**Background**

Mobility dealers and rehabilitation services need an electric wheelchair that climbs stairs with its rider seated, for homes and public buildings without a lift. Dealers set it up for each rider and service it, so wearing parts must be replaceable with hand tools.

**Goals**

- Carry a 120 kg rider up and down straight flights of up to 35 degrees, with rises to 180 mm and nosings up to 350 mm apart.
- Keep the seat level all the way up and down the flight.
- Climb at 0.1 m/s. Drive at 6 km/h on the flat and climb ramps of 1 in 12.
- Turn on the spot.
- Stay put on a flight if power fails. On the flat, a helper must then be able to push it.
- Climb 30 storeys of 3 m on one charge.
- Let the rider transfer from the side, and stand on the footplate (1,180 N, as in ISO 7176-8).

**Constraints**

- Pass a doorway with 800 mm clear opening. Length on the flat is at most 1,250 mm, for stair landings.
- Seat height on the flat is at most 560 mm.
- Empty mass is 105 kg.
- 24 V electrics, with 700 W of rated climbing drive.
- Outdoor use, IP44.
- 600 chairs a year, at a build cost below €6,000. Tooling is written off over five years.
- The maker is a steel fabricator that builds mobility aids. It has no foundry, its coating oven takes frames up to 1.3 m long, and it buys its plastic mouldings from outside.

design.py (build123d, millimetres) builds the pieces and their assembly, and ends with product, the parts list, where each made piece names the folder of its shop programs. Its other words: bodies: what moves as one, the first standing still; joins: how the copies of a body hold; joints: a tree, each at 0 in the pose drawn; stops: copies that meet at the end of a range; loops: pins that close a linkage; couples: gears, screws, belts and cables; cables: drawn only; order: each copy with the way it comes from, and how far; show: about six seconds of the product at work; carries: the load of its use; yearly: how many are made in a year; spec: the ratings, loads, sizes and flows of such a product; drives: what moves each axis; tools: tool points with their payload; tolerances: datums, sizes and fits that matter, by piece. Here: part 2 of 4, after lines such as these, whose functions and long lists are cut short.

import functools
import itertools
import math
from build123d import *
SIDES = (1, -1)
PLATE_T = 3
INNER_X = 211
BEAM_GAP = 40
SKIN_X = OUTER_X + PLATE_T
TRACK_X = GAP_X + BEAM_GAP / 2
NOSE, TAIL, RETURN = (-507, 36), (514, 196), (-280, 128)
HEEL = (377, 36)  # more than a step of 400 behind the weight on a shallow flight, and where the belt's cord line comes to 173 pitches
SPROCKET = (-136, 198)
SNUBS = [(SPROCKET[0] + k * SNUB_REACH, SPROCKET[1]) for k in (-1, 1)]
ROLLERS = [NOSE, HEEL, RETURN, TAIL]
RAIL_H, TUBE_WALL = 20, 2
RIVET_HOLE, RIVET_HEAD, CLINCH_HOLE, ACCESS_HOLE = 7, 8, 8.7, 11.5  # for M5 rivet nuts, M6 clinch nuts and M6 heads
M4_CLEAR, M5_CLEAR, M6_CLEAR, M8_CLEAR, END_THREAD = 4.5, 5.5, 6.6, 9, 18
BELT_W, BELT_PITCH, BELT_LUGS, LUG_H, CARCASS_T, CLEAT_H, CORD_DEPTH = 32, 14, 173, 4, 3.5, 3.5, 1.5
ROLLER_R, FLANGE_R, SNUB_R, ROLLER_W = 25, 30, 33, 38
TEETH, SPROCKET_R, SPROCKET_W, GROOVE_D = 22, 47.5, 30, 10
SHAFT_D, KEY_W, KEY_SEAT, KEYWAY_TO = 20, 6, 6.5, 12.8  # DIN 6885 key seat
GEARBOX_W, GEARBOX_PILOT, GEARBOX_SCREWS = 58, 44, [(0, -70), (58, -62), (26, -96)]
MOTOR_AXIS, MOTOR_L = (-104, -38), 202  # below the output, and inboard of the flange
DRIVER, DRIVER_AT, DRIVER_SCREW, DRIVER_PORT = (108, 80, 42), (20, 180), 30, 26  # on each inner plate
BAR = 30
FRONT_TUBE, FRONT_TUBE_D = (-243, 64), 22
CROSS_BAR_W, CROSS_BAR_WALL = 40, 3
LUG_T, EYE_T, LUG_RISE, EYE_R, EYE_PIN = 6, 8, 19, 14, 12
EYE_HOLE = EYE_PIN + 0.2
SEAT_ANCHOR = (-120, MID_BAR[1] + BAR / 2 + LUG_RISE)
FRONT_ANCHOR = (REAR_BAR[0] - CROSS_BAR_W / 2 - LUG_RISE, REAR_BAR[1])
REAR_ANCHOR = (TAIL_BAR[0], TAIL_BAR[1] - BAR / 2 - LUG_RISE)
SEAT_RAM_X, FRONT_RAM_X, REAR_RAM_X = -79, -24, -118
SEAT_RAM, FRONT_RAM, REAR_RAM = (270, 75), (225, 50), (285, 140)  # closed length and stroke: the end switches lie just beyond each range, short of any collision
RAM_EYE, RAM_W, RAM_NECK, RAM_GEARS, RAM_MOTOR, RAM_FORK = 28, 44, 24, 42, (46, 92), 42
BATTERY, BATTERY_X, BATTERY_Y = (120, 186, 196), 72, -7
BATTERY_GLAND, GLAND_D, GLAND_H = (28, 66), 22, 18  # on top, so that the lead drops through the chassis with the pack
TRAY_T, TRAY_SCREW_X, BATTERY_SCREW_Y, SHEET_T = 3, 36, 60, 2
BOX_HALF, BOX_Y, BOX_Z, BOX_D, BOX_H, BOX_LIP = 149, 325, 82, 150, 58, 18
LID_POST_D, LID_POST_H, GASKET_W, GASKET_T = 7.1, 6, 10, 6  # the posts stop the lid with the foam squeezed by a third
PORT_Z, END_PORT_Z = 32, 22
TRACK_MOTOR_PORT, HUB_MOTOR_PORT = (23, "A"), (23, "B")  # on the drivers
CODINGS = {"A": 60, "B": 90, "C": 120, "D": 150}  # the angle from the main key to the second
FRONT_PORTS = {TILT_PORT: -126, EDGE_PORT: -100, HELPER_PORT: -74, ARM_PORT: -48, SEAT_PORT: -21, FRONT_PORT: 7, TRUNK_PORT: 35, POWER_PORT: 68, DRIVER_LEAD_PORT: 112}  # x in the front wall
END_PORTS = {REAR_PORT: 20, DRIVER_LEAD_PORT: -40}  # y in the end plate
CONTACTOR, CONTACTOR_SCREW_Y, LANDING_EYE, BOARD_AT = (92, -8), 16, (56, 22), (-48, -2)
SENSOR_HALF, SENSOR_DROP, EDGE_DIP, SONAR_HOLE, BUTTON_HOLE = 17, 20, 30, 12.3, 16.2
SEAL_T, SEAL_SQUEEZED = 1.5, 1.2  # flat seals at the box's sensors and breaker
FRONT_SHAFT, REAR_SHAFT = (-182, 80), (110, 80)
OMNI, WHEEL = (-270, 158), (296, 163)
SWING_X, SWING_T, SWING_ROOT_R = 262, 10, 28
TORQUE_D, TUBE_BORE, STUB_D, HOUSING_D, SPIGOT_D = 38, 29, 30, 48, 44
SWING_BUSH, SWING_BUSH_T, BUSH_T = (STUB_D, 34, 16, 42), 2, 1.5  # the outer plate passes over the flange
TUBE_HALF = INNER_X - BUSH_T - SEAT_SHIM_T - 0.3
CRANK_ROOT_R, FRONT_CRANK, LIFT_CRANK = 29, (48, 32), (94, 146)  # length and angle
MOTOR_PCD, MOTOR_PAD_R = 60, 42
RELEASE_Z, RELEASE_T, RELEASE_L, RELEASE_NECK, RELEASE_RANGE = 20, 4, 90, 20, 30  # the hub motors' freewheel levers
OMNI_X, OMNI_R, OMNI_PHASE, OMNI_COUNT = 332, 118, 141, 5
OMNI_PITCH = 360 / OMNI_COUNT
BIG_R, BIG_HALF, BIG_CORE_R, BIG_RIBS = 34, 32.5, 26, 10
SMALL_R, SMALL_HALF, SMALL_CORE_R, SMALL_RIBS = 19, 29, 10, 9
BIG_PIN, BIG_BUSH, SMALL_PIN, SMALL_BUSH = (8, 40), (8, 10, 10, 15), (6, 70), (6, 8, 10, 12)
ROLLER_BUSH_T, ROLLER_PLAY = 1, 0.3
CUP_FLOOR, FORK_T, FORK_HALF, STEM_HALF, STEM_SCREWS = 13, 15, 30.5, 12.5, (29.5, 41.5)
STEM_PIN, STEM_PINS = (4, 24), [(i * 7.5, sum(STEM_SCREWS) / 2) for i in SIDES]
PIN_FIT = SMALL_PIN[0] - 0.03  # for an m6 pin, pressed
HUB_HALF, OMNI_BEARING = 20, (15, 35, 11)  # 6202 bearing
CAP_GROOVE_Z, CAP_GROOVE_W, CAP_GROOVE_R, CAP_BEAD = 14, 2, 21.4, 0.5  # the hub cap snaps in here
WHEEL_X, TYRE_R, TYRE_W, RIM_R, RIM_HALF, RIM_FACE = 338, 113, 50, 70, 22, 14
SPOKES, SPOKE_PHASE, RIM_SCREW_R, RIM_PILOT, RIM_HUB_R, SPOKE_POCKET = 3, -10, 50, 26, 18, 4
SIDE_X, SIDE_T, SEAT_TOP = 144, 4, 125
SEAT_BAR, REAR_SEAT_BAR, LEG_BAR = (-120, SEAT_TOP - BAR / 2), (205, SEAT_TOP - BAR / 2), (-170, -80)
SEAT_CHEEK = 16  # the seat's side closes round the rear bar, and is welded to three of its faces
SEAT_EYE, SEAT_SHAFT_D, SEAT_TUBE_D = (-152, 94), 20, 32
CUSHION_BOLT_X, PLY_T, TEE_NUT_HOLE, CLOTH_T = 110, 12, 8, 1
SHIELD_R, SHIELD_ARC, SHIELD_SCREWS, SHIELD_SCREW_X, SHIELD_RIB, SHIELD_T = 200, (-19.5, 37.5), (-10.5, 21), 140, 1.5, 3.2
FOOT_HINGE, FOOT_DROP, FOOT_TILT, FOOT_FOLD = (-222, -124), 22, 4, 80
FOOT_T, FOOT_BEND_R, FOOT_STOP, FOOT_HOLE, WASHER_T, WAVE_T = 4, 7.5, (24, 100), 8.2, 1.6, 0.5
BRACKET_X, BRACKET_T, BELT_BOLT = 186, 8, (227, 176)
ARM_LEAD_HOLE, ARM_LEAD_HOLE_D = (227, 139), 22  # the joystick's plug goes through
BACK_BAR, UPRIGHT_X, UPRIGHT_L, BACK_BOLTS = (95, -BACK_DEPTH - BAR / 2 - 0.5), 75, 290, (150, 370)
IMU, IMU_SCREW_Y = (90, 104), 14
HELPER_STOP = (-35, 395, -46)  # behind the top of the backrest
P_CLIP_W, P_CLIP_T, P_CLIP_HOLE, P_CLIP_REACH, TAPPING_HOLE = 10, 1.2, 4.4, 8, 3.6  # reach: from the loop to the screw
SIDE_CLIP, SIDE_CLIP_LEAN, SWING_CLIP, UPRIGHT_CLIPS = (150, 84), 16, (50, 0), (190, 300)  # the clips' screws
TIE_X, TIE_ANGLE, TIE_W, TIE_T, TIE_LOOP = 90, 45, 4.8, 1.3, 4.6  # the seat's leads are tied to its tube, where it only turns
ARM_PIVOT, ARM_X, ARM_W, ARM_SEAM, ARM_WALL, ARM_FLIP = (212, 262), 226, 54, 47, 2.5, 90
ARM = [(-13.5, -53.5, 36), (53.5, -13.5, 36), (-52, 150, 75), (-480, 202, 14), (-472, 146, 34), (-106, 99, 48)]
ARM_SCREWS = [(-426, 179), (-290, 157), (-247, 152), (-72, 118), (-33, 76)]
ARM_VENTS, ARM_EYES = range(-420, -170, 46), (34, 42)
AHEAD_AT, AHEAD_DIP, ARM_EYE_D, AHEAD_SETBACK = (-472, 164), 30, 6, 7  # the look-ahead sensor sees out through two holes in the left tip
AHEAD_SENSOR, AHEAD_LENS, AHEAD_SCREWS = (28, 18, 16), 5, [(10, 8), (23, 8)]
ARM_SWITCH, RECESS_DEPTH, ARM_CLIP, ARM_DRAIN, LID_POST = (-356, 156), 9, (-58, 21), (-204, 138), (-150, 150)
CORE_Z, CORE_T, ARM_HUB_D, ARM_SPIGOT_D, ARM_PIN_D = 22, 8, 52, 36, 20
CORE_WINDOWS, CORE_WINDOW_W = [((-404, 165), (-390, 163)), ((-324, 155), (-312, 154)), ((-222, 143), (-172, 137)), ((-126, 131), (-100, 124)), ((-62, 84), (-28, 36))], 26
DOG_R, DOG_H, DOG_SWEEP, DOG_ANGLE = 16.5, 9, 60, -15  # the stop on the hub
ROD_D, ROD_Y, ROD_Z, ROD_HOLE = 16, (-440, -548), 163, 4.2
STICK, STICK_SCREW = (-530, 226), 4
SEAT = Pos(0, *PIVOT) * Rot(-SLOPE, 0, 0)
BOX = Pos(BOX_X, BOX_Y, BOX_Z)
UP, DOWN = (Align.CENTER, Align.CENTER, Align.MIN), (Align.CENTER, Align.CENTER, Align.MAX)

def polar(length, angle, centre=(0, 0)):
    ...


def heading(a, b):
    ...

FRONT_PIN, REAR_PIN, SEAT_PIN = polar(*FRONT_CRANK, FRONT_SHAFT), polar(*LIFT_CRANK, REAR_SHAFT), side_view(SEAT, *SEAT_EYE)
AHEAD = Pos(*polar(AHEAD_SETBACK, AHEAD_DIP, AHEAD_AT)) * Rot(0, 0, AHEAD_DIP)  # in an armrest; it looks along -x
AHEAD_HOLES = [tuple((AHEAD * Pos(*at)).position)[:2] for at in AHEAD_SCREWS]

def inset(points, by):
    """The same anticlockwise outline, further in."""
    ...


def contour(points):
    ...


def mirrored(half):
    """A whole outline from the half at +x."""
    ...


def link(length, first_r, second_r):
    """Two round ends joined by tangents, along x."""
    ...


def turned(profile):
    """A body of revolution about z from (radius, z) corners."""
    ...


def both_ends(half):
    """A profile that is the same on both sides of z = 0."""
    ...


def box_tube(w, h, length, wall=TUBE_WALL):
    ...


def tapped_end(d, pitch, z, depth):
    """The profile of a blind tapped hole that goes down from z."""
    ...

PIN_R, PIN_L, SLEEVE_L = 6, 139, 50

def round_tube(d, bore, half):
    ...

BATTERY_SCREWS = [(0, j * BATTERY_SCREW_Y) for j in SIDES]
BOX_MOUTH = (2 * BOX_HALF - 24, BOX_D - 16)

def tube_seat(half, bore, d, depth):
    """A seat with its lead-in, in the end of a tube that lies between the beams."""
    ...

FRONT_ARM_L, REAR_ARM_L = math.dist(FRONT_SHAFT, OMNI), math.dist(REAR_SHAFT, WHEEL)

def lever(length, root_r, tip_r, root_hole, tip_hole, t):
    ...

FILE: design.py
def make_front_crank():
    return lever(FRONT_CRANK[0], CRANK_ROOT_R, EYE_R, TORQUE_D + 0.2, EYE_HOLE, EYE_T)


def make_lift_crank():  # cranked, to clear the root of the rod's fork with the wheels up
    length, root, knee = LIFT_CRANK[0], CRANK_ROOT_R, 52
    with BuildPart() as crank:
        with BuildSketch():
            add(contour([(-root, -root, root - 0.5), (16, -root, 24), (knee - 6, -10, 30), (length + EYE_R, -EYE_R - 1, EYE_R - 1), (length + EYE_R, EYE_R - 2, EYE_R - 1), (knee, root + 1, 60), (-root, root, root - 0.5)]))
            Circle(TORQUE_D / 2 + 0.1, mode=Mode.SUBTRACT)
            with Locations((length, 0)):
                Circle(EYE_HOLE / 2, mode=Mode.SUBTRACT)
        extrude(amount=EYE_T)
    return crank.part


def make_front_swing_arm():
    return lever(FRONT_ARM_L, SWING_ROOT_R, 20, STUB_D, 20.2, SWING_T)


MOTOR_SCREWS = [polar(MOTOR_PCD / 2, 45 + 90 * k, (REAR_ARM_L, 0)) for k in range(4)]


def make_rear_swing_arm():
    with BuildPart() as arm:
        with BuildSketch() as face:
            with Locations((REAR_ARM_L / 2, 0)):
                SlotCenterToCenter(REAR_ARM_L, 2 * SWING_ROOT_R)
            with Locations((REAR_ARM_L, 0)):
                Circle(MOTOR_PAD_R)
            fillet(face.vertices().filter_by_position(Axis.X, REAR_ARM_L / 2, REAR_ARM_L - 1), 40)
            Circle(STUB_D / 2, mode=Mode.SUBTRACT)
            with Locations((REAR_ARM_L, 0)):
                Circle(10.1, mode=Mode.SUBTRACT)  # the motor's register
            with Locations(SWING_CLIP):
                Circle(2, mode=Mode.SUBTRACT)
        extrude(amount=SWING_T)
        with Locations(*[Pos(*at) * Rot(180, 0, 0) for at in MOTOR_SCREWS]):
            CounterSinkHole(M6_CLEAR / 2, 6.9, counter_sink_angle=90)
    return arm.part


# Wheels

JOURNAL = OMNI_X - HUB_HALF - SWING_X - SWING_T
AXLE_END = JOURNAL + 2 * HUB_HALF + 0.2
OMNI_AXLE = [(9, 2 - SWING_T), (10, 3 - SWING_T), (10, 0), (12.5, 0), (12.5, JOURNAL - 4), (10, JOURNAL - 1.5), (10, JOURNAL), (7.5, JOURNAL), (7.5, AXLE_END - 0.5), (7, AXLE_END)]
HUB_SEAT, HUB_R, HUB_FLANGE_R, HUB_FLANGE_T = HUB_HALF - OMNI_BEARING[2], 22, 47, 10
HUB_BORE = [(15, HUB_SEAT), (17.495, HUB_SEAT), (17.495, HUB_HALF - 0.5), (18, HUB_HALF)]  # 35 K7 for the 6202 bearings
HUB_FRONT = [(HUB_R - 1, HUB_HALF), (HUB_R, HUB_HALF - 1), (HUB_R, -FORK_T / 2), (HUB_FLANGE_R, -FORK_T / 2)]
HUB_BACK = [(HUB_FLANGE_R, -FORK_T / 2 - HUB_FLANGE_T), (HUB_R, -FORK_T / 2 - HUB_FLANGE_T), (HUB_R, 1 - HUB_HALF), (HUB_R - 1, -HUB_HALF)]
HUB_SCREWS = [polar(r, OMNI_PITCH * (k + 0.5)) for k in range(OMNI_COUNT) for r in STEM_SCREWS]
FORK_PLACES = [Rot(0, 0, OMNI_PITCH * (k + 0.5) - 90) for k in range(OMNI_COUNT)]
HUB_PINS = [tuple((place * Pos(*at)).position)[:2] for place in FORK_PLACES for at in STEM_PINS]


def make_omni_axle():
    return turned([(0, 2 - SWING_T), *OMNI_AXLE, *tapped_end(8, 1.25, AXLE_END, END_THREAD)[::-1]])


def make_omni_hub():
    with BuildPart() as hub:
        add(turned([*both_ends(HUB_BORE[::-1])[::-1], *HUB_FRONT, *HUB_BACK]))
        with BuildSketch(Plane.XZ):
            with Locations((CAP_GROOVE_R, CAP_GROOVE_Z)):
                Rectangle(2, CAP_GROOVE_W, align=Align.MIN)
        revolve(axis=Axis.Z, mode=Mode.SUBTRACT)
        with Locations(*HUB_SCREWS):
            Cylinder(2.5, 2 * HUB_HALF, mode=Mode.SUBTRACT)
        with Locations(*HUB_PINS):
            Cylinder(STEM_PIN[0] / 2, 2 * HUB_HALF, mode=Mode.SUBTRACT)
    return hub.part


def beside_big(along, out):
    """A place by the next large roller's axis, in the frame of a fork."""
    return polar(OMNI_R - BIG_R + out, 90 - OMNI_PITCH / 2, polar(along, 180 - OMNI_PITCH / 2))


PRONG, FORK_EAR, SOCKET_D, SOCKET_DEPTH = CUP_FLOOR + ROLLER_BUSH_T + ROLLER_PLAY, FORK_HALF + 6, BIG_PIN[0] + 0.1, 6


def fork_sockets():
    """Floor and direction of each pin's socket, and of its slanted lead-in, along which the ring of rollers is closed."""
    x, y = beside_big(PRONG + SOCKET_DEPTH, 0)
    drillings = ((0, polar(1, -OMNI_PITCH / 2)), (0.8, polar(1, 90 - 1.5 * OMNI_PITCH)))
    return [(Vector(i * (x + short * u), y + short * v), Vector(i * u, v)) for i in SIDES for short, (u, v) in drillings]


def make_omni_fork():  # the prongs reach into the cups of the large rollers
    ear, axis = FORK_EAR, OMNI_R - SMALL_R
    with BuildPart() as fork:
        with BuildSketch():
            add(contour(mirrored([(8, 79.3, 40), (20, 80.8, 40), (FORK_HALF, 83, 1), (FORK_HALF, axis + 5), (ear, axis + 5, 1), (ear, 89, 8), (*beside_big(PRONG, 8.5), 2),
                                  (*beside_big(PRONG, -11), 2), (*beside_big(BIG_HALF + 1.4, -22.4), 2), (4.5, 63.3, 3), (STEM_HALF, 53, 6), (STEM_HALF, HUB_R + 0.2, 1)])))
            with Locations(*[(0, r) for r in STEM_SCREWS]):
                Circle(M5_CLEAR / 2, mode=Mode.SUBTRACT)
            with Locations(*STEM_PINS):
                Circle(STEM_PIN[0] / 2, mode=Mode.SUBTRACT)
        extrude(amount=FORK_T / 2, both=True)
        with Locations(Pos(0, axis) * Rot(0, 90, 0)):
            Cylinder(PIN_FIT / 2, 2 * ear + 2, mode=Mode.SUBTRACT)
        for floor, along in fork_sockets():
            with Locations(Plane(floor, (0, 0, 1), along)):
                add(turned([(0, 9), (SOCKET_D / 2, 9), (SOCKET_D / 2, 0), (0, -0.3 * SOCKET_D)]), mode=Mode.SUBTRACT)
    return fork.part


SMALL_CORE_HALF = FORK_HALF - ROLLER_BUSH_T - ROLLER_PLAY
BIG_BORE, SMALL_BORE = ([(bush[1] / 2, end - 0.4), (bush[1] / 2 + 0.4, end)] for bush, end in ((BIG_BUSH, CUP_FLOOR), (SMALL_BUSH, SMALL_CORE_HALF)))
CUP = [(14.5, CUP_FLOOR), (BIG_CORE_R - 2, 26), (BIG_CORE_R - 2, BIG_HALF - 0.2), (BIG_CORE_R - 1.5, BIG_HALF + 0.3)]


def make_large_core():
    return turned(both_ends([*BIG_BORE, *CUP, (BIG_CORE_R, BIG_HALF + 0.3)]))


def make_small_core():
    return turned(both_ends([*SMALL_BORE, (SMALL_CORE_R, SMALL_CORE_HALF)]))


def tread_edge(radius, half, ribs, core_r):
    """The ribbed outside of a roller; the ribs' crowns lie on the wheel's circle."""
    def crown(z):
        return math.sqrt(OMNI_R**2 - z**2) - OMNI_R + radius

    groove = 2.6
    pitch = (2 * half + groove) / ribs
    edge = []
    for k in range(ribs):
        a, b = k * pitch - half, (k + 1) * pitch - half - groove
        edge += [(crown(a) - 0.6, a), (crown(a), a + 0.7), (crown(b), b - 0.7), (crown(b) - 0.6, b)]
        floor = max(crown(b + groove / 2) - 3.5, core_r + 1.6)
        edge += [(floor, b + 0.4), (floor, b + groove - 0.4)] if k < ribs - 1 else []
    return edge


BIG_TREAD, SMALL_TREAD = (BIG_R, BIG_HALF, BIG_RIBS, BIG_CORE_R), (SMALL_R, SMALL_HALF, SMALL_RIBS, SMALL_CORE_R)


def make_large_tread():
    return turned([(BIG_CORE_R, -BIG_HALF), *tread_edge(*BIG_TREAD), (BIG_CORE_R, BIG_HALF)])


def make_small_tread():
    return turned([(SMALL_CORE_R, -SMALL_HALF), *tread_edge(*SMALL_TREAD), (SMALL_CORE_R, SMALL_HALF)])


RIM_LIP, RIM_BORE_R, RIM_REACH = 3, RIM_R - 4, RIM_R - 5
RIM = [(RIM_R + 3, -RIM_HALF), (RIM_R + 3, RIM_LIP - RIM_HALF), (RIM_R, RIM_LIP - RIM_HALF), (RIM_R, RIM_HALF - RIM_LIP), (RIM_R + 5, RIM_HALF - RIM_LIP), (RIM_R + 5, RIM_HALF - 1), (RIM_R + 4, RIM_HALF)]
RIM_SCREWS = [polar(RIM_SCREW_R, 360 * k / SPOKES) for k in range(SPOKES)]


def rim_windows():
    """Three wide windows between the double spokes."""
    with BuildSketch() as windows:
        Circle(RIM_REACH)
        Circle(RIM_HUB_R, mode=Mode.SUBTRACT)
        with PolarLocations(0, SPOKES):
            Polygon((0, -3), (RIM_REACH + 2, -19), (RIM_REACH + 2, 19), (0, 3), align=None, mode=Mode.SUBTRACT)
        fillet(windows.vertices(), 5.5)
    return windows.sketch


def spoke_pockets():
    with BuildSketch() as pockets:
        with PolarLocations(0, SPOKES):
            add(contour([(4, 0, 3.5), (RIM_REACH - 1.5, -14, 3.5), (RIM_REACH - 1.5, 14, 3.5)]))
    return pockets.sketch


def make_rim():
    with BuildPart() as rim:
        add(turned([(RIM_PILOT / 2, RIM_HALF), (RIM_PILOT / 2, RIM_FACE), (RIM_BORE_R, RIM_FACE), (RIM_BORE_R, -RIM_HALF), *RIM]))
        with BuildSketch(Plane.XY.offset(RIM_FACE)):
            add(rim_windows())
            with Locations(*RIM_SCREWS):
                Circle(M5_CLEAR / 2)
        extrude(amount=RIM_HALF - RIM_FACE, mode=Mode.SUBTRACT)
        with BuildSketch(Plane.XY.offset(RIM_HALF)):
            add(spoke_pockets())
        extrude(amount=-SPOKE_POCKET, mode=Mode.SUBTRACT)
    return rim.part


# Seat frame


def arc_slot(radius, start, sweep, width, centre=(0, 0)):
    with BuildSketch() as slot:
        SlotArc(Edge.make_circle(radius, Plane((*centre, 0)), start, start + sweep), width)
    return slot.sketch


def sector(inner, outer, middle, sweep, centre=(0, 0)):
    near, far = ([polar(r, middle + k * sweep / 2, centre) for k in (-1, 0, 1)] for r in (inner, outer))
    with BuildSketch() as face:
        with BuildLine():
            ThreePointArc(*far)
            Line(far[2], near[2])
            ThreePointArc(*near[::-1])
            Line(near[0], far[0])
        make_face()
    return face.sketch


def make_seat_side():
    front, rear, back, foot = SHIELD_R - SHIELD_T, REAR_SEAT_BAR[0] - CROSS_BAR_W / 2, REAR_SEAT_BAR[0] + CROSS_BAR_W / 2, SEAT_TOP - BAR
    with BuildPart() as plate:
        with BuildSketch():
            add(contour([(-SHIELD_R - 10, SEAT_TOP), (-SHIELD_R - 10, -80), (-130, -98, 30), (-40, -34, 40), (30, -30, 30),
                         (back + SEAT_CHEEK, foot - 10, 16), (back + 6, SEAT_TOP, 3), (back, SEAT_TOP), (back, foot), (rear, foot), (rear, SEAT_TOP)]))
            add(contour([(-250, -120), (-100, -120), (-100, 140), (-250, 140)]).cut(Face(Wire.make_circle(front))), mode=Mode.SUBTRACT)
            add(contour([(*polar(front - 1, 180 - SHIELD_ARC[0] + 1), 0), (-240, -92, 10), (-238, -142, 16), (-196, -140, 14), (-150, -100, 30), (-130, -60)]))
            add(contour([(-115, 32, 5), (60, 32, 5), (60, 56, 5), (-115, 56, 5)]), mode=Mode.SUBTRACT)
            with Locations((10, 82)):
                SlotOverall(180, 4.5, mode=Mode.SUBTRACT)
            Circle(SEAT_TUBE_D / 2 + 0.1, mode=Mode.SUBTRACT)
            add(arc_slot(FOOT_STOP[0], FOOT_STOP[1] - FOOT_FOLD, FOOT_FOLD, 13.2, FOOT_HINGE), mode=Mode.SUBTRACT)
            with Locations(FOOT_HINGE):
                Circle(FOOT_HOLE / 2, mode=Mode.SUBTRACT)
            with Locations(*[(IMU[0] + j * IMU_SCREW_Y, IMU[1]) for j in SIDES]):
                Circle(M4_CLEAR / 2, mode=Mode.SUBTRACT)
            with Locations(SIDE_CLIP):
                Circle(2, mode=Mode.SUBTRACT)
        extrude(amount=SIDE_T)
    return plate.part


SEAT_BUSH_D, SEAT_TUBE_BORE = 23, 22
BUSH_SEAT = tube_seat(TUBE_HALF, SEAT_TUBE_BORE, SEAT_BUSH_D, 24)


def make_seat_tube():
    return turned(both_ends([*BUSH_SEAT, (SEAT_TUBE_D / 2, TUBE_HALF)]))


SHAFT_HALF = SKIN_X - 0.2
SHAFT_TIP = [(SEAT_SHAFT_D / 2 - 1, SHAFT_HALF), (SEAT_SHAFT_D / 2 - 0.025, SHAFT_HALF - 1)]


def make_seat_shaft():
    return turned(both_ends(tapped_end(8, 1.25, SHAFT_HALF, END_THREAD) + SHAFT_TIP))


def bolted_tube(w, h, length, bolts, wall=TUBE_WALL):
    """The bolts clamp one wall; their heads go in through the other."""
    with BuildPart() as bar:
        add(box_tube(w, h, length, wall))
        with Locations(*[Pos(0, -h / 2, z) * Rot(90, 0, 0) for z in bolts]):
            CounterBoreHole(M6_CLEAR / 2, ACCESS_HOLE / 2, 2 * wall, h)
    return bar.part


def make_seat_bar():
    return bolted_tube(BAR, BAR, 2 * SIDE_X, [i * CUSHION_BOLT_X for i in SIDES])


def make_rear_seat_bar():  # the same tube as the chassis' bars, since backrest, armrests and belt twist it
    return bolted_tube(CROSS_BAR_W, BAR, 2 * BRACKET_X, [i * CUSHION_BOLT_X for i in SIDES], CROSS_BAR_WALL)


def make_leg_bar():
    return box_tube(BAR, BAR, 2 * SIDE_X)


def make_back_bar():
    return box_tube(BAR, BAR, 2 * BRACKET_X)


UPRIGHT_Y = BACK_BAR[0] + BAR / 2 + UPRIGHT_L / 2


def make_back_upright():
    with BuildPart() as upright:
        add(bolted_tube(BEAM_GAP, RAIL_H, UPRIGHT_L, [y - UPRIGHT_Y for y in BACK_BOLTS]))
        with Locations(*[Pos(0, -RAIL_H / 2, y - UPRIGHT_Y) * Rot(90, 0, 0) for y in UPRIGHT_CLIPS]):
            Hole(TAPPING_HOLE / 2, 2 * TUBE_WALL)
    return upright.part


def make_seat_lug():
    face, low = SEAT_BAR[0] - BAR / 2, SEAT_BAR[1] - BAR / 2
    with BuildPart() as lug:
        with BuildSketch():
            add(contour([(SEAT_EYE[0] - EYE_R, SEAT_EYE[1] - EYE_R, EYE_R - 1), (face + 4, SEAT_EYE[1] - EYE_R, 6), (face + 24, low - 4), (face + 24, low), (face, low), (face, low + 25), (SEAT_EYE[0] - EYE_R, SEAT_EYE[1] + 10, EYE_R - 1)]))
            with Locations(SEAT_EYE):
                Circle(EYE_HOLE / 2, mode=Mode.SUBTRACT)
        extrude(amount=EYE_T)
    return lug.part


SHIELD_TAB_W = 20
SHIELD_TAB_R = math.sqrt((SHIELD_R - SHIELD_T) ** 2 - (SHIELD_TAB_W / 2) ** 2)


def make_shield_tab():
    with BuildPart() as tab:
        with BuildSketch():
            add(contour(mirrored([(SHIELD_TAB_W / 2, SHIELD_SCREW_X - SIDE_X), (SHIELD_TAB_W / 2, 9, 3)])))
            Circle(2, mode=Mode.SUBTRACT)
        extrude(amount=LUG_T)
    return tab.part


def make_stop_plate():  # on the side of an upright, for the helper's stop button
    root = BEAM_GAP / 2 - UPRIGHT_X - HELPER_STOP[0]
    with BuildPart() as plate:
        with BuildSketch():
            add(contour([(root, -15), (15, -15, 12), (15, 15, 12), (root, 15, 8)]))
            Circle(BUTTON_HOLE / 2, mode=Mode.SUBTRACT)
        extrude(amount=PLATE_T)
    return plate.part


def make_back_bracket():
    with BuildPart() as bracket:
        with BuildSketch():
            add(contour([(179, 88, 8), (236, 88, 8), (260, 170, 40), (266, 212, 30), (362, 240, 16), (362, 296, 12), (292, 311, 6), (236, 290, 20), (196, 302, 26), (172, 258, 30), (196, 210, 40), (179, 140, 40)]))
            with Locations(ARM_PIVOT):
                Circle(ARM_PIN_D / 2 + 0.1, mode=Mode.SUBTRACT)
            add(sector(DOG_R - 0.5, ARM_HUB_D / 2 + 0.5, DOG_ANGLE - ARM_FLIP / 2, DOG_SWEEP + ARM_FLIP + 0.3, ARM_PIVOT), mode=Mode.SUBTRACT)  # for the hub's dog
            with Locations(BELT_BOLT):
                Circle(4, mode=Mode.SUBTRACT)
            with Locations(ARM_LEAD_HOLE):
                Circle(ARM_LEAD_HOLE_D / 2, mode=Mode.SUBTRACT)
        extrude(amount=BRACKET_T)
    return bracket.part


BELT_TAB_T, BOSS_T, BOSS_WELL = 2, 11, (16, 5)
BELT_BOSS = [(25, 0), (25, BOSS_T - 4), (21, BOSS_T)]


def make_belt_boss():
    return turned([(M8_CLEAR / 2, 0), *BELT_BOSS, (BOSS_WELL[0] / 2, BOSS_T), (BOSS_WELL[0] / 2, BOSS_T - BOSS_WELL[1]), (M8_CLEAR / 2, BOSS_T - BOSS_WELL[1])])


# Armrests

HUB_X = BRACKET_X + BRACKET_T + BUSH_T + 0.2
ARM_HUB_L = ARM_X + CORE_Z + CORE_T + 4 - HUB_X
HUB_STEP = ARM_X + CORE_Z - HUB_X
CLIP_Z = HUB_X - BRACKET_X + ARM_HUB_L + BUSH_T + 0.2
ARM_HUB = [(ARM_HUB_D / 2, 0), (ARM_HUB_D / 2, HUB_STEP - 26), (ARM_HUB_D / 2 - 5, HUB_STEP - 21), (ARM_HUB_D / 2 - 5, HUB_STEP), (ARM_SPIGOT_D / 2, HUB_STEP), (ARM_SPIGOT_D / 2, ARM_HUB_L - 0.5), (ARM_SPIGOT_D / 2 - 0.5, ARM_HUB_L)]
INNER_SEAT = [(r, TUBE_HALF - z) for r, z in BUSH_SEAT]  # the same bushes as the seat's
OUTER_SEAT = [(r, ARM_HUB_L - z) for r, z in INNER_SEAT]
CLIP_GROOVE, CLIP_T = (19, 1.3), 1.2  # DIN 471 groove
ARM_PIN = [(11, -7), (14, -4), (14, 0), (ARM_PIN_D / 2 - 0.025, 0), (ARM_PIN_D / 2 - 0.025, CLIP_Z + 2.8), (ARM_PIN_D / 2 - 0.7, CLIP_Z + 3.5)]


def make_arm_pin():
    with BuildPart() as pin:
        add(turned([(0, -7), *ARM_PIN, (0, CLIP_Z + 3.5)]))
        with Locations((0, 0, CLIP_Z)):
            add(Solid.make_cylinder(ARM_PIN_D, CLIP_GROOVE[1]) - Solid.make_cylinder(CLIP_GROOVE[0] / 2, CLIP_GROOVE[1]), mode=Mode.SUBTRACT)
    return pin.part


def make_arm_hub():
    with BuildPart() as hub:
        add(turned([*ARM_HUB, *OUTER_SEAT[::-1], *INNER_SEAT]))
        with BuildSketch():
            add(sector(DOG_R, ARM_HUB_D / 2, 0, DOG_SWEEP))
        extrude(amount=-DOG_H)
    return hub.part


CLIP_WAY, CLIP_PAD, CLIP_THREAD = heading(ARM[5], ARM[0]) + 90, ARM_WALL + 0.1, 9


def make_arm_core():
    with BuildPart() as core:
        with BuildSketch():
            add(contour(inset(ARM, ARM_WALL + 1)))
            with Locations(Pos(*polar(CLIP_PAD, CLIP_WAY, ARM_CLIP)) * Rot(0, 0, CLIP_WAY)):
                Rectangle(8, 16, align=(Align.MIN, Align.CENTER))
            Circle(ARM_SPIGOT_D / 2 + 0.1, mode=Mode.SUBTRACT)
            with Locations(*ARM_SCREWS, LID_POST):
                Circle(2, mode=Mode.SUBTRACT)
            with Locations(*AHEAD_HOLES):
                Circle(1.5, mode=Mode.SUBTRACT)
            with Locations(ARM_SWITCH):
                RectangleRounded(26, 24, 2, mode=Mode.SUBTRACT)
            for a, b in CORE_WINDOWS:
                with Locations((Vector(a) + Vector(b)) / 2):
                    SlotCenterToCenter(math.dist(a, b), CORE_WINDOW_W, rotation=heading(a, b), mode=Mode.SUBTRACT)
            with Locations((ROD_Y[0], ROD_Z)):
                Rectangle(60, ROD_D + 0.2, align=(Align.MAX, Align.CENTER), mode=Mode.SUBTRACT)
        extrude(amount=CORE_T)
        with Locations(Plane((*polar(CLIP_PAD, CLIP_WAY, ARM_CLIP), CORE_T / 2), z_dir=(*polar(-1, CLIP_WAY), 0))):
            add(turned([*tapped_end(4, 0.7, 0, CLIP_THREAD), (0, 0)]), mode=Mode.SUBTRACT)
    return core.part


ROD_HOLE_AT = (0, -ROD_D / 2, sum(ROD_Y) / 2 - STICK[0] - STICK_SCREW)


def make_joystick_rod():
    with BuildPart() as rod:
        add(round_tube(ROD_D, ROD_D - 2 * TUBE_WALL, (ROD_Y[0] - ROD_Y[1]) / 2))
        with Locations(Pos(*ROD_HOLE_AT) * Rot(90, 0, 0)):  # for the set screw's dog
            Cylinder(ROD_HOLE / 2, ROD_D / 2, mode=Mode.SUBTRACT)
    return rod.part


# Bought units

BELT_WHEELS = [(NOSE, ROLLER_R + LUG_H), (HEEL, ROLLER_R + LUG_H), (TAIL, ROLLER_R + LUG_H), (SNUBS[1], -SNUB_R - CARCASS_T - CLEAT_H), (SPROCKET, SPROCKET_R),
               (SNUBS[0], -SNUB_R - CARCASS_T - CLEAT_H), (RETURN, ROLLER_R + LUG_H)]  # radius of the belt's inner face; negative where it bends backward


def belt_runs():
    """The cord line, wheel by wheel: centre, radius, heading on arrival, turn, and the straight that follows."""
    wheels = [(at, r + CORD_DEPTH) for at, r in BELT_WHEELS]
    pairs = list(zip(wheels, wheels[1:] + wheels[:1]))
    ways = [heading(a, b) - math.degrees(math.asin((rb - ra) / math.dist(a, b))) for (a, ra), (b, rb) in pairs]
    return [(a, ra, ways[k - 1], math.copysign(((ways[k] - ways[k - 1]) * math.copysign(1, ra)) % 360, ra), math.sqrt(math.dist(a, b) ** 2 - (rb - ra) ** 2)) for k, ((a, ra), (b, rb)) in enumerate(pairs)]


def make_track_belt():
    runs = belt_runs()
    lengths = [r * math.radians(turn) + straight for _, r, _, turn, straight in runs]
    start = sum(lengths[:4]) + runs[4][1] * math.radians(runs[4][3]) / 2

    def place(s, out):
        s %= sum(lengths)
        for (at, r, way, turn, _), length in zip(runs, lengths):
            if s <= length:
                arc = min(s, r * math.radians(turn))
                way += math.degrees(arc / r)
                return polar(s - arc, way, polar(r + out - CORD_DEPTH, way - 90, at))
            s -= length

    lug = [(-4.4, 0), (-2.7, -LUG_H), (2.7, -LUG_H), (4.4, 0)]
    cleat = [(-4.8, CARCASS_T), (-4, CARCASS_T + CLEAT_H), (4, CARCASS_T + CLEAT_H), (4.8, CARCASS_T)]
    inside, outside = [Wire.make_polygon([place(start + k * BELT_PITCH + s, h) for k in range(BELT_LUGS) for s, h in tooth]) for tooth in (lug, cleat)]
    with BuildPart() as belt:
        extrude(Face(outside, [inside]), amount=BELT_W / 2, both=True)
    return belt.part


SPROCKET_Z = TRACK_X - SPROCKET_W / 2 - INNER_X
SHAFT_END = SPROCKET_Z + SPROCKET_W - 0.5


@functools.cache
def make_left_gearmotor():
    with BuildPart() as case:
        with BuildSketch():
            with Locations(Rot(0, 0, heading((0, 0), (32, -66)))):
                add(link(math.hypot(32, 66), 40, 44))
        extrude(amount=-GEARBOX_W)
        fillet(case.faces().sort_by(Axis.Z)[0].edges(), 6)
        Cylinder(GEARBOX_PILOT / 2, PLATE_T - 0.5, align=UP)
        with Locations(Pos(0, *MOTOR_AXIS) * Rot(0, 90, 0)):  # worm, motor, brake and encoder
            add(turned([(0, -4), (19, -4, 4), (19, 68), (36, 72), (36, MOTOR_L - 40), (31, MOTOR_L - 37), (31, MOTOR_L, 5), (0, MOTOR_L)]))
        Cylinder(12.55, 60, mode=Mode.SUBTRACT)
        with Locations(*GEARBOX_SCREWS):
            Cylinder(4, 32, mode=Mode.SUBTRACT)
    return case.part


def make_right_gearmotor():
    with BuildPart() as case:
        add(mirror(make_left_gearmotor(), Plane.XY, mode=Mode.PRIVATE))
    return case.part


def make_gearmotor_shaft():
    with BuildPart() as shaft:
        add(turned([(0, -29.9), (12.5, -29.9), (12.5, SPROCKET_Z), (SHAFT_D / 2, SPROCKET_Z), (SHAFT_D / 2, SHAFT_END - 0.5), (SHAFT_D / 2 - 0.5, SHAFT_END), (4, SHAFT_END), (4, SHAFT_END - 18), (0, SHAFT_END - 18)]))
        with BuildSketch(Plane((KEY_SEAT, 0, SPROCKET_Z + SPROCKET_W / 2), (0, 0, 1), (1, 0, 0))):
            SlotOverall(25, KEY_W)
        extrude(amount=KEY_W, mode=Mode.SUBTRACT)
    return shaft.part


def make_key():
    with BuildPart() as key:
        with BuildSketch():
            SlotOverall(25, KEY_W)
        extrude(amount=KEY_W)
    return key.part


ROTOR_Z = WHEEL_X - RIM_HALF - SWING_X - SWING_T


def make_hub_motor_stator():  # flange, brake and axle
    with BuildPart() as stator:
        add(turned([(0, -6), (10, -6), (10, 0), (40, 0), (40, ROTOR_Z - 8, 3), (22, ROTOR_Z - 8), (22, ROTOR_Z - 0.1), (15, ROTOR_Z - 0.1), (15, ROTOR_Z + 28), (0, ROTOR_Z + 28)]))
        with PolarLocations(MOTOR_PCD / 2, 4, 45):
            Cylinder(3, 26, mode=Mode.SUBTRACT)
        with BuildSketch(Plane.XY.offset(RELEASE_Z - 0.1)):
            Circle(22.1)
            add(sector(18, 41, RELEASE_RANGE / 2, RELEASE_NECK + RELEASE_RANGE + 0.3))
            Circle(15, mode=Mode.SUBTRACT)
        extrude(amount=RELEASE_T + 0.2, mode=Mode.SUBTRACT)
    return stator.part

def make_brake_lever():  # it holds the brake open, so that a helper can push the chair
    with BuildPart() as release:
        with BuildSketch():
            Circle(22)
            add(sector(18, 43, 0, RELEASE_NECK))
            with Locations((41, 0)):
                Rectangle(RELEASE_L - 60, 12, align=(Align.MIN, Align.CENTER))
            Circle(15.05, mode=Mode.SUBTRACT)
        extrude(amount=RELEASE_T)
        with BuildSketch(Plane.XY.offset(RELEASE_T / 2)):
            with Locations((RELEASE_L, 0)):
                RectangleRounded(32, 18, 6, align=(Align.MAX, Align.CENTER))
        extrude(amount=5, both=True)
    return release.part


def make_hub_motor_rotor():
    with BuildPart() as rotor:
        add(turned([(0, 28.1 - RIM_HALF), (15.05, 28.1 - RIM_HALF), (15.05, -RIM_HALF), (RIM_BORE_R - 2, -RIM_HALF, 3), (RIM_BORE_R - 2, RIM_FACE, 4),
                    (RIM_PILOT / 2 - 0.02, RIM_FACE), (RIM_PILOT / 2 - 0.02, RIM_HALF + 2, 2), (0, RIM_HALF + 3)]))
        with Locations(*[(*at, RIM_FACE) for at in RIM_SCREWS]):
            Cylinder(2.5, 20, mode=Mode.SUBTRACT)
    return rotor.part


def make_tyre():  # drawn stretched on its seat
    half, seat = TYRE_W / 2, RIM_HALF - RIM_LIP
    side = [(RIM_R, seat), (RIM_R + 5.5, seat), (RIM_R + 7, RIM_HALF), (RIM_R + 20, half + 0.5, 30), (TYRE_R - 3, half - 1.5, 10), (TYRE_R, 5.5), (TYRE_R - 3, 5), (TYRE_R - 3, 3), (TYRE_R, 2.5)]
    with BuildPart() as tyre:
        add(turned([*side, *[(p[0], -p[1], *p[2:]) for p in side[::-1]]]))
        with Locations(*[Rot(0, 0, 10 * k + 2.5 * i) * Pos(TYRE_R - 2.5, 0, i * 17) * Rot(i * 18, -i * 14, 0) for k in range(36) for i in SIDES]):
            Box(7, 2.6, 22, mode=Mode.SUBTRACT)
    return tyre.part


def ram_housing(closed, turn=0):
    """turn: of the motor about the screw, out of the plane in which the actuator swings."""
    offset, length = RAM_MOTOR
    front, motor = RAM_NECK + RAM_GEARS, polar(-offset, turn)
    with BuildPart() as housing:
        with BuildSketch(Plane.XY.offset(RAM_NECK)):
            with Locations(polar(-offset / 2, turn)):
                SlotCenterToCenter(offset, RAM_W, rotation=turn)
        extrude(amount=RAM_GEARS)
        fillet(housing.edges().filter_by(Plane.XY), 1.5)
        with Locations((*motor, front)):
            Cylinder(20, length, align=UP)
        with Locations((0, 0, front)):
            Cylinder(18, closed - front - RAM_FORK - 6, align=UP)
        Box(RAM_EYE, RAM_EYE, RAM_NECK, align=UP)
        Cylinder(RAM_EYE / 2, RAM_EYE, rotation=(90, 0, 0))
        Cylinder(EYE_HOLE / 2, RAM_EYE, rotation=(90, 0, 0), mode=Mode.SUBTRACT)
        Box(2 * RAM_EYE, EYE_T + 0.4, 36, mode=Mode.SUBTRACT)
        with Locations((0, 0, front - 0.1)):
            Cylinder(12.6, closed, align=UP, mode=Mode.SUBTRACT)
        with BuildSketch(Plane.XY.offset(RAM_NECK), Plane.XY.offset(front + length)):  # for the hand crank, at either end
            with Locations(motor):
                RegularPolygon(3, 6, major_radius=False)
        extrude(amount=8, both=True, mode=Mode.SUBTRACT)
    return housing.part


def ram_rod(closed):
    """About its eye."""
    with BuildPart() as rod:
        Cylinder(12.5, closed - RAM_NECK - RAM_GEARS, align=DOWN)
        Box(RAM_EYE - 4, RAM_EYE, RAM_FORK + 4, align=DOWN)
        Cylinder(RAM_EYE / 2 - 2, RAM_EYE, rotation=(90, 0, 0))
        Cylinder(EYE_HOLE / 2, RAM_EYE, rotation=(90, 0, 0), mode=Mode.SUBTRACT)
        Box(2 * RAM_EYE, EYE_T + 0.4, 2 * RAM_FORK, mode=Mode.SUBTRACT)
    return rod.part


def make_seat_actuator_housing():
    return ram_housing(SEAT_RAM[0])


def make_seat_actuator_rod():
    return ram_rod(SEAT_RAM[0])


def make_front_actuator_housing():
    return ram_housing(FRONT_RAM[0])


def make_front_actuator_rod():
    return ram_rod(FRONT_RAM[0])


def make_rear_actuator_housing():
    return ram_housing(REAR_RAM[0], 90)


def make_rear_actuator_rod():
    return ram_rod(REAR_RAM[0])


def tapped_block(size, holes, d, depth, round_off=3):
    with BuildPart() as block:
        Box(*size, align=UP)
        fillet(block.edges().filter_by(Axis.Z) + block.edges().group_by(Axis.Z)[-1], round_off)
        with Locations(*holes):
            Cylinder(d / 2, depth, align=UP, mode=Mode.SUBTRACT)
    return block.part


DRIVER_HOLES, CONTACTOR_HOLES, IMU_HOLES = [(0, j * DRIVER_SCREW) for j in SIDES], [(0, j * CONTACTOR_SCREW_Y) for j in SIDES], [(j * IMU_SCREW_Y, 0) for j in SIDES]
# Keyed round connectors by thread: the socket's spanner size, the plug's diameter and length, and the nut's spanner size and height
SOCKET_SIZES, SOCKET_HEX, SOCKET_L = {12: (15, 15, 38, 17, 4), 16: (19, 20, 44, 20, 5), 23: (24, 26, 60), 25: (30, 32, 56, 32, 6)}, 3, 12
SOCKET_WALL, SOCKET_KEY, SOCKET_PLAY = 1.5, (1.2, 1.6), 0.15
DRIVER_SOCKETS = {port: Pos(DRIVER[0] / 2, j * DRIVER_PORT, DRIVER[2] / 2) * Rot(0, 90, 0) for port, j in zip((TRACK_MOTOR_PORT, HUB_MOTOR_PORT), SIDES)}


def keyed_bore(d, coding, play=0):
    """The room between a socket's two keys, or with play the plug's nose that goes into it."""
    with BuildSketch() as bore:
        Circle(d / 2 - SOCKET_WALL - play)
        with Locations(*[Rot(0, 0, angle) * Pos(d / 2 - SOCKET_WALL, 0) for angle in (0, CODINGS[coding])]):
            Rectangle(2 * (SOCKET_KEY[0] + play), SOCKET_KEY[1] + 2 * play, mode=Mode.SUBTRACT)
    return bore.sketch


def socket_barrel(d, coding):
    with BuildPart() as barrel:
        Cylinder(d / 2, SOCKET_L, align=UP)
        add(nut(d - 1, SOCKET_SIZES[d][0], SOCKET_HEX))
        with BuildSketch(Plane.XY.offset(SOCKET_HEX + 1)):
            add(keyed_bore(d, coding))
        extrude(amount=SOCKET_L, mode=Mode.SUBTRACT)
    return barrel.part


@functools.cache
def panel_socket(d, coding):
    with BuildPart() as body:
        add(socket_barrel(d, coding))
        Cylinder(d / 2, SOCKET_L, align=DOWN)
    return body.part


@functools.cache
def lead_plug(d, coding):
    across, length = SOCKET_SIZES[d][1:3]
    end, floor = SOCKET_HEX + length, SOCKET_L + 0.6
    with BuildPart() as plug:
        add(turned([(d / 2, SOCKET_HEX), (across / 2, SOCKET_HEX), (across / 2, end - 0.4 * length), (0.3 * across, end), (0, end), (0, floor), (d / 2, floor)]))
        with BuildSketch(Plane.XY.offset(floor)):
            add(keyed_bore(d, coding, SOCKET_PLAY))
        extrude(amount=SOCKET_HEX + 2 - floor)
    return plug.part


def make_battery():
    with BuildPart() as pack:
        add(tapped_block(BATTERY, BATTERY_SCREWS, 6, 12, 6))
        chamfer(pack.faces().sort_by(Axis.Z)[0].outer_wire().edges(), 2)
        with Locations((*BATTERY_GLAND, BATTERY[2])):
            add(turned([(0, 0), (GLAND_D / 2, 0), (GLAND_D / 2, GLAND_H, 4), (0, GLAND_H)]))
    return pack.part


def make_motor_driver():
    with BuildPart() as driver:
        add(tapped_block(DRIVER, DRIVER_HOLES, 5, 10))
        with Locations((0, 0, DRIVER[2])):
            with GridLocations(9, 0, 11, 1):
                Box(5, DRIVER[1] + 2, 8, mode=Mode.SUBTRACT)
        for port, place in DRIVER_SOCKETS.items():
            with Locations(place):
                add(socket_barrel(*port))
    return driver.part


def make_contactor():
    return tapped_block((42, 50, 42), CONTACTOR_HOLES, 4, 10)


def make_tilt_sensor():
    return tapped_block((42, 26, 14), IMU_HOLES, 4, 9)


def make_sonar():  # the edge sensors and the line laser have the same barrel
    return turned([(0, -26), (6, -26), (6, 0), (8.5, 0), (8.5, 8, 1), (6.5, 8), (6.5, 7), (0, 7)])


def make_look_ahead_sensor():  # sender and receiver side by side
    with BuildPart() as sensor:
        with BuildSketch():
            with Locations((0, -AHEAD_LENS)):
                RectangleRounded(*AHEAD_SENSOR[:2], 1.5, align=Align.MIN)
            with Locations(*AHEAD_SCREWS):
                Circle(1.6, mode=Mode.SUBTRACT)
        extrude(amount=AHEAD_SENSOR[2])
        with Locations(*[Pos(0, 0, z - CORE_Z - CORE_T) * Rot(0, -90, 0) for z in ARM_EYES]):
            Cylinder(ARM_EYE_D / 2, 2, align=UP)
    return sensor.part


def make_stop_button():
    return turned([(0, -32), (8, -32), (8, 0), (10, 0), (10, 5, 1), (6.5, 5), (6.5, 13), (15, 13, 1.5), (15, 27, 7), (0, 27)])


def make_breaker():
    with BuildPart() as breaker:
        add(turned([(0, -30), (6, -30), (6, 11), (3.5, 11), (3.5, 16, 1), (0, 16)]))
        with Locations((0, 0, -SHEET_T)):
            Box(32, 16, 34, align=DOWN)
    return breaker.part


def make_rocker_switch():
    with BuildPart() as switch:
        Box(21, 24, 2, align=UP)
        Box(19, 21.8, 18, align=DOWN)
        with BuildSketch(Plane.XZ):
            Polygon((-7.5, 2), (7.5, 2), (7.5, 7.5), (0, 4.5), (-7.5, 4), align=None)
            for i in SIDES:
                Polygon(*[(i * 9, -ARM_WALL - 0.05), (i * 10.1, -ARM_WALL - 0.05), (i * 9.4, -9), (i * 9, -9)][::-i], align=None)
        extrude(amount=9, both=True)
    return switch.part


def make_joystick_housing():  # about the stick's ball; x points to the rider, y up
    clamp = ROD_Z - STICK[1]
    with BuildPart() as housing:
        with BuildSketch(Plane.XZ):
            add(contour([(-104, -20, 17), (-30, -30, 60), (30, -27, 24), (30, 27, 24), (-30, 30, 60), (-104, 20, 17)]))
        extrude(amount=21)
        fillet(housing.edges().filter_by(Plane.XZ), 6)
        with BuildSketch(Plane.XZ.offset(14)):
            with Locations((-10, 0)):
                RectangleRounded(72, 50, 14)
        extrude(amount=42, taper=4)
        fillet(housing.faces().sort_by(Axis.Y)[0].edges(), 6)
        with BuildSketch(Plane.YZ.offset(-22)):
            with Locations((clamp, 0)):
                RectangleRounded(30, 34, 8)
        extrude(amount=52)
        with Locations(Pos(ROD_Y[1] - STICK[0], clamp) * Rot(0, 90, 0)):
            Cylinder(ROD_D / 2 + 0.05, 60, align=UP, mode=Mode.SUBTRACT)
        with Locations(Pos(STICK_SCREW, clamp) * Rot(90, 0, 0)):
            Cylinder(3, 20, align=UP, mode=Mode.SUBTRACT)
        with Locations(Pos(-42, -35) * Rot(0, 90, 0)):  # XLR charging socket, with sunk female contacts
            Cylinder(10, 14)
            Cylinder(7.5, 14, mode=Mode.SUBTRACT)
        with Locations(*[Pos(x, 0, z) * Rot(-90, 0, 0) for x, z in ((-86, 0), (-64, -10), (-64, 10), (-40, -13), (-40, 13))]):  # keys
            Cylinder(6, 3)
        with Locations(Rot(-90, 0, 0)):
            add(turned([(0, 0), (19, 0), (19, 3, 1), (14, 4), (17, 7.5, 1), (12, 8), (0, 8)]))
            Cone(4, 13, 9, align=UP, mode=Mode.SUBTRACT)
        Sphere(12.05, mode=Mode.SUBTRACT)
    return housing.part


def make_joystick_stick():
    with BuildPart() as stick:
        add(turned([(0, 0), (5, 0), (5, 15), (18, 16, 1.5), (18, 21, 2), (8, 27, 6), (8.5, 38, 20), (6.5, 52, 5), (0, 52)]))
        Sphere(12)
    return stick.part


LAP_BELT_Y, LAP_BELT_W, LAP_BELT_LEAN = 128, 44, 18


def make_lap_belt():
    x, z = BRACKET_X + BRACKET_T, BELT_BOLT[1]
    path = [(x + 1, z - 6), (x + 1, z + 20), (x + 52, z + 24), (x + 12, z + 44), (x - 60, z + 11.5), (60 - x, z + 11.5), (4 - x, z + 36), (-x - 18, z + 28), (-x - 1, z + 19), (-x - 1, z - 6)]
    with BuildPart() as belt:
        with BuildSketch(Plane.XZ.offset(-LAP_BELT_Y)):
            with BuildLine():
                FilletPolyline(*path, radius=3.5)
                offset(amount=0.8)
            make_face()
        extrude(amount=LAP_BELT_W, dir=(0, *polar(1, LAP_BELT_LEAN)))
        with Locations(Pos(-50, LAP_BELT_Y, z + 11.5) * Rot(LAP_BELT_LEAN, 0, 0) * Pos(0, LAP_BELT_W / 2, 5.5)):
            Box(62, LAP_BELT_W + 6, 14)
        for side in SIDES:
            with BuildSketch(Plane.YZ.offset(side * x)):
                add(contour([(LAP_BELT_Y - 2, z - 10, 8), (BELT_BOLT[0] + 16, z - 14, 12), (BELT_BOLT[0] + 16, z + 14, 12), (LAP_BELT_Y - 2, z + 14)]))
                with Locations(BELT_BOLT):
                    Circle(M8_CLEAR / 2, mode=Mode.SUBTRACT)
            extrude(amount=side * BELT_TAB_T)
    return belt.part


def make_knob():
    with BuildPart() as knob:
        add(turned([(0, -22), (3, -22), (3, 0), (7, 0), (8, 2.5), (14.5, 3.5, 1), (14.5, 11, 3), (0, 12)]))
        with PolarLocations(18, 7):
            Cylinder(4.8, 32, mode=Mode.SUBTRACT)
    return knob.part


def make_hub_cap():
    seat, low, high = HUB_HALF, CAP_GROOVE_Z, CAP_GROOVE_Z + CAP_GROOVE_W
    dome = [(HUB_R + 1.5, seat - 8), (HUB_R + 1.5, seat + 3, 5), (12, seat + 11, 20), (0, seat + 11), (0, seat + 9.5), (11, seat + 9.5, 18), (HUB_R - 2, seat + 2.5), (HUB_R - 2, seat)]
    return turned([*dome, (HUB_R, seat), (HUB_R, high), (HUB_R - CAP_BEAD, high - CAP_BEAD), (HUB_R, low), (HUB_R, seat - 8)])


def make_pin_sleeve():
    return turned([(PIN_R - 0.2, -SLEEVE_L), (PIN_R + 1.5, -SLEEVE_L), (PIN_R + 1.5, 2, 3), (0, 2), (0, 0), (PIN_R - 0.2, 0)])


# Standard parts


def screw(d, length, head, socket, top):
    """A screw with a hexagon socket, from the corners of its head."""
    with BuildPart() as part:
        add(turned([(0, -length), (d / 2 - 0.5, -length), (d / 2, 0.5 - length), *head, (0, top)]))
        with BuildSketch(Plane.XY.offset(top)):
            RegularPolygon(socket / 2, 6, major_radius=False)
        extrude(amount=-0.4 * d, mode=Mode.SUBTRACT)
    return part.part


@functools.cache
def button_screw(d, length):
    across, high, socket = {4: (7.6, 2.2, 2.5), 5: (9.5, 2.75, 3), 6: (10.5, 3.3, 4), 8: (14, 4.4, 5)}[d]
    return screw(d, length, [(d / 2, 0), (across / 2, 0), (across / 2, 0.15 * high), (0.42 * across, 0.55 * high), (0.7 * socket, high)], socket, high)


@functools.cache
def cap_screw(d, length):
    across, socket = {3: (5.5, 2.5), 8: (13, 6)}[d]
    return screw(d, length, [(d / 2, 0), (across / 2, 0), (across / 2, 0.9 * d), (across / 2 - 0.1 * d, d)], socket, d)


@functools.cache
def countersunk_screw(d, length):
    return screw(d, length, [(d / 2, -0.62 * d), (1.12 * d, 0)], d - 2, 0)


@functools.cache
def shoulder_screw(d, length, shoulder, reach, across, high):
    return screw(d, length, [(d / 2, 0), (shoulder / 2 - 0.01, 0), (shoulder / 2 - 0.01, reach), (across / 2, reach), (across / 2, reach + high)], shoulder / 2, reach + high)


def make_set_screw():
    with BuildPart() as part:
        add(screw(6, 7, [(3, 0)], 3, 0))
        with Locations((0, 0, -7)):
            Cylinder(2, 3, align=DOWN)
    return part.part


@functools.cache
def tapping_screw(d, length):
    across, high = {3.5: (6.6, 2.9), 4.2: (8, 3.5)}[d]
    return screw(d, length, [(d / 2, 0), (across / 2, 0), (across / 2, 0.58 * high), (across / 3, high)], 2.5, high)


@functools.cache
def nut(d, across, high):
    with BuildPart() as part:
        with BuildSketch():
            RegularPolygon(across / 2, 6, major_radius=False)
            Circle(d / 2, mode=Mode.SUBTRACT)
        extrude(amount=high)
    return part.part


@functools.cache
def washer(bore, outside, high):
    return turned([(bore / 2, 0), (outside / 2, 0), (outside / 2, high), (bore / 2, high)])


@functools.cache
def dowel(d, length):
    return turned([(0, 0), (d / 2 - 0.5, 0), (d / 2, 0.5), (d / 2, length - 0.5), (d / 2 - 0.5, length), (0, length)])


@functools.cache
def bush(bore, outside, length, collar, play=0):
    wall, r = (outside - bore) / 2, (bore + play) / 2
    return turned([(r, wall), (r, wall - length), (outside / 2 - 0.3, wall - length), (outside / 2, wall - length + 0.6), (outside / 2, 0), (collar / 2, 0), (collar / 2, wall)])


def bearing_rings(bore, outside, width):
    """The outer one with the balls and the seals, which stand back from its faces."""
    r, split, seal, big = (bore / 2 + share * (outside - bore) / 2 for share in (0, 0.32, 0.75, 1))
    return (turned([(r + 0.3, 0), (split, 0), (split, width), (r + 0.3, width), (r, width - 0.3), (r, 0.3)]),
            turned([(split + 0.05, 0.4), (seal, 0.4), (seal, 0), (big - 0.3, 0), (big, 0.3), (big, width - 0.3), (big - 0.3, width), (seal, width), (seal, width - 0.4), (split + 0.05, width - 0.4)]))


def make_clevis_clip():
    with BuildPart() as ring:
        add(washer(10, 20, 1.2))
        Box(8.3, 20, 4, align=(Align.CENTER, Align.MAX, Align.CENTER), mode=Mode.SUBTRACT)
    return ring.part


def make_circlip():  # DIN 471
    inner, back, lug, gap, hole = CLIP_GROOVE[0] / 2, 2.6, 4, 3.6, 2
    eye, hanging = (gap + lug) / 2, (Align.CENTER, Align.MAX)
    with BuildPart() as ring:
        with BuildSketch() as face:
            with Locations((0, 0.2 * back)):
                Circle(inner + 0.8 * back)
            with Locations(*[(i * eye, -0.6 * inner) for i in SIDES]):
                Rectangle(lug, inner + lug, align=hanging)
            Circle(inner + lug, mode=Mode.INTERSECT)
            Circle(inner, mode=Mode.SUBTRACT)
            Rectangle(gap, inner + 2 * lug, align=hanging, mode=Mode.SUBTRACT)
            fillet(face.vertices(), 0.15 * back)
            with Locations(*[(i * eye, -math.sqrt((inner + lug - hole) ** 2 - eye**2)) for i in SIDES]):
                Circle(hole / 2, mode=Mode.SUBTRACT)
        extrude(amount=CLIP_T)
    return ring.part


def make_clevis_pin():
    end, r = -RAM_EYE - 0.3, EYE_PIN / 2
    return turned([(0, 3), (r + 3, 3), (r + 3, 0), (r, 0), (r, end), (r - 1, end), (r - 1, end - 1.25), (r, end - 1.25), (r, end - 3), (r - 0.7, end - 3.7), (0, end - 3.7)])


def make_rivet_nut():  # drawn without the bulge that setting raises behind the wall
    return turned([(2.5, -11.9), (RIVET_HOLE / 2, -11.9), (RIVET_HOLE / 2, -0.5), (RIVET_HEAD / 2, 0), (2.8, 0), (2.8, -6.4), (2.5, -6.4)])


def make_clinch_nut():
    return turned([(3, -0.9), (CLINCH_HOLE / 2, -0.9), (CLINCH_HOLE / 2, 0), (5.5, 0), (5.5, 4), (3, 4)])


def make_tube_plug():
    with BuildPart() as plug:
        with BuildSketch():
            RectangleRounded(BEAM_GAP, RAIL_H, 4)
        extrude(amount=5)
        fillet(plug.faces().sort_by(Axis.Z)[-1].edges(), 2)
        with BuildSketch():
            RectangleRounded(BEAM_GAP - 2 * TUBE_WALL + 0.06, RAIL_H - 2 * TUBE_WALL + 0.06, 2)
            offset(amount=-1.6, mode=Mode.SUBTRACT)
        extrude(amount=-13)
    return plug.part


def make_tee_nut():
    return turned([(3, -7.7), (4, -7.7), (4, 0), (9.5, 0), (9.5, 1.3), (3, 1.3)])


def make_grommet(hole, bore, panel):
    r = hole / 2
    return turned([(bore / 2, 1.8), (r + 2, 1.8, 1), (r + 2, 0), (r, 0), (r, -panel), (r + 1.5, -panel), (r, -panel - 2.5), (bore / 2, -panel - 2.5)])


def clip_axis(d):
    """The middle of a P-clip's loop, from its screw."""
    return -d / 2 - P_CLIP_REACH, 0, d / 2 + P_CLIP_T


@functools.cache
def p_clip(d):  # drawn shut, about its screw
    x, _, z = clip_axis(d)
    with BuildPart() as clip:
        with BuildSketch(Plane.XZ):
            with Locations((x, 0)):
                Rectangle(P_CLIP_W / 2 - x, 2 * P_CLIP_T, align=Align.MIN)
            with Locations((x, z)):
                Circle(z)
                Circle(d / 2, mode=Mode.SUBTRACT)
        extrude(amount=P_CLIP_W / 2, both=True)
        fillet(clip.edges().filter_by(Axis.Z).group_by(Axis.X)[-1], 0.4 * P_CLIP_W)
        Hole(P_CLIP_HOLE / 2, 3 * P_CLIP_T)
    return clip.part


TIE_REACH = SEAT_TUBE_D / 2 + 4


def make_cable_tie():  # round the seat's tube and the leads on it
    with BuildPart() as tie:
        with BuildSketch():
            add(link(TIE_REACH, SEAT_TUBE_D / 2 + TIE_T, TIE_LOOP + TIE_T))
            with Locations((0, SEAT_TUBE_D / 2)):
                Rectangle(7, 5.5, align=(Align.CENTER, Align.MIN))
            add(link(TIE_REACH, SEAT_TUBE_D / 2, TIE_LOOP), mode=Mode.SUBTRACT)
        extrude(amount=TIE_W / 2, both=True)
    return tie.part


def make_gasket():  # drawn at its free thickness
    with BuildPart() as gasket:
        with BuildSketch():
            RectangleRounded(*(size + 2 + 2 * GASKET_W for size in BOX_MOUTH), 4)
            Rectangle(*(size + 2 for size in BOX_MOUTH), mode=Mode.SUBTRACT)
        extrude(amount=GASKET_T)
    return gasket.part


# Where the pieces stand


def across(side, x, y=0, z=0, turn=0):
    """A place on one side of the chair, with its z pointing outward."""
    return Plane((side * x, y, z), (0, side, 0), (side, 0, 0)).location * Rot(0, 0, turn if side > 0 else 180 - turn)


def inward(side, x, y=0, z=0):
    return across(-side, -x, y, z)


def flat(side, x, t, at=(0, 0), turn=0):
    """A plate of thickness t whose inner face is at x."""
    return across(1, x if side > 0 else -x - t, *at, turn)


def on_shield(side, radius, angle):
    out = Vector(0, *polar(1, 180 - angle))
    return SEAT * Plane(out * radius + Vector(side * SHIELD_SCREW_X, 0, 0), Vector(-side, 0, 0).cross(out), out).location


def on_arm(at):
    return ARM_PIVOT[0] + at[0], ARM_PIVOT[1] + at[1]


def ram_way(ram):
    return Vector(0, *polar(1, heading(ram[1], ram[2])))


def on_ram(ram, end):
    """At the anchor (1) or at the rod's eye (2), with z along the screw."""
    return Plane((ram[0], *ram[end]), ram_way(ram).cross(Vector(-1, 0, 0)), ram_way(ram)).location


def rear_port(x):
    return BOX * Pos(x, BOX_D / 2, PORT_Z) * Rot(-90, 0, 0)


def front_port(x):
    return BOX * Pos(x, -BOX_D / 2, PORT_Z) * Rot(90, 0, 0)


def end_port(y):
    return BOX * across(-1, BOX_HALF + PLATE_T, y, END_PORT_Z)


def ports(port):
    """Each socket of a kind, and the wall that it stands in."""
    return [(place(table[port]), wall) for place, table, wall in ((front_port, FRONT_PORTS, SHEET_T), (end_port, END_PORTS, PLATE_T)) if port in table]


def wall_ports(d):
    return [place for port in BOX_PORTS if port[0] == d for place in ports(port)]


def behind(place, wall):
    return place * Pos(0, 0, -wall) * FLIP


FLIP = Rot(180, 0, 0)
BOX_PORTS, BOX_THREADS = sorted({*FRONT_PORTS, *END_PORTS}), (12, 16, 25)
ON_SEAL = Pos(0, 0, SEAL_SQUEEZED)
ENDS = (Location(), FLIP)
IDLERS = [*ROLLERS, *SNUBS]
RAMS = {"seat": (SEAT_RAM_X, SEAT_ANCHOR, SEAT_PIN, SEAT_RAM), "front": (FRONT_RAM_X, FRONT_ANCHOR, FRONT_PIN, FRONT_RAM), "rear": (REAR_RAM_X, REAR_ANCHOR, REAR_PIN, REAR_RAM)}
SWINGS = [(FRONT_SHAFT, heading(FRONT_SHAFT, OMNI)), (REAR_SHAFT, heading(REAR_SHAFT, WHEEL))]
STICK_X = ARM_X + CORE_Z + CORE_T / 2
JOYSTICK = SEAT * across(1, -STICK_X, *on_arm(STICK))
FRONT_EYE = Pos(0, *FRONT_TUBE) * Rot(EDGE_DIP, 0, 0) * Pos(0, -FRONT_TUBE_D / 2 - PLATE_T, -SENSOR_DROP) * Rot(90, 0, 0)  # at a crawl it finds the top nosing, 150 ahead of the front wheels
AHEAD_EYE = SEAT * across(1, ARM_X + CORE_Z + CORE_T, *ARM_PIVOT) * AHEAD  # it sees the floor 1250 ahead of the front wheels; from full speed the chair stands in 700
DOWN_EYE = BOX * Pos(*LANDING_EYE) * FLIP  # it sees the landing come under the tail
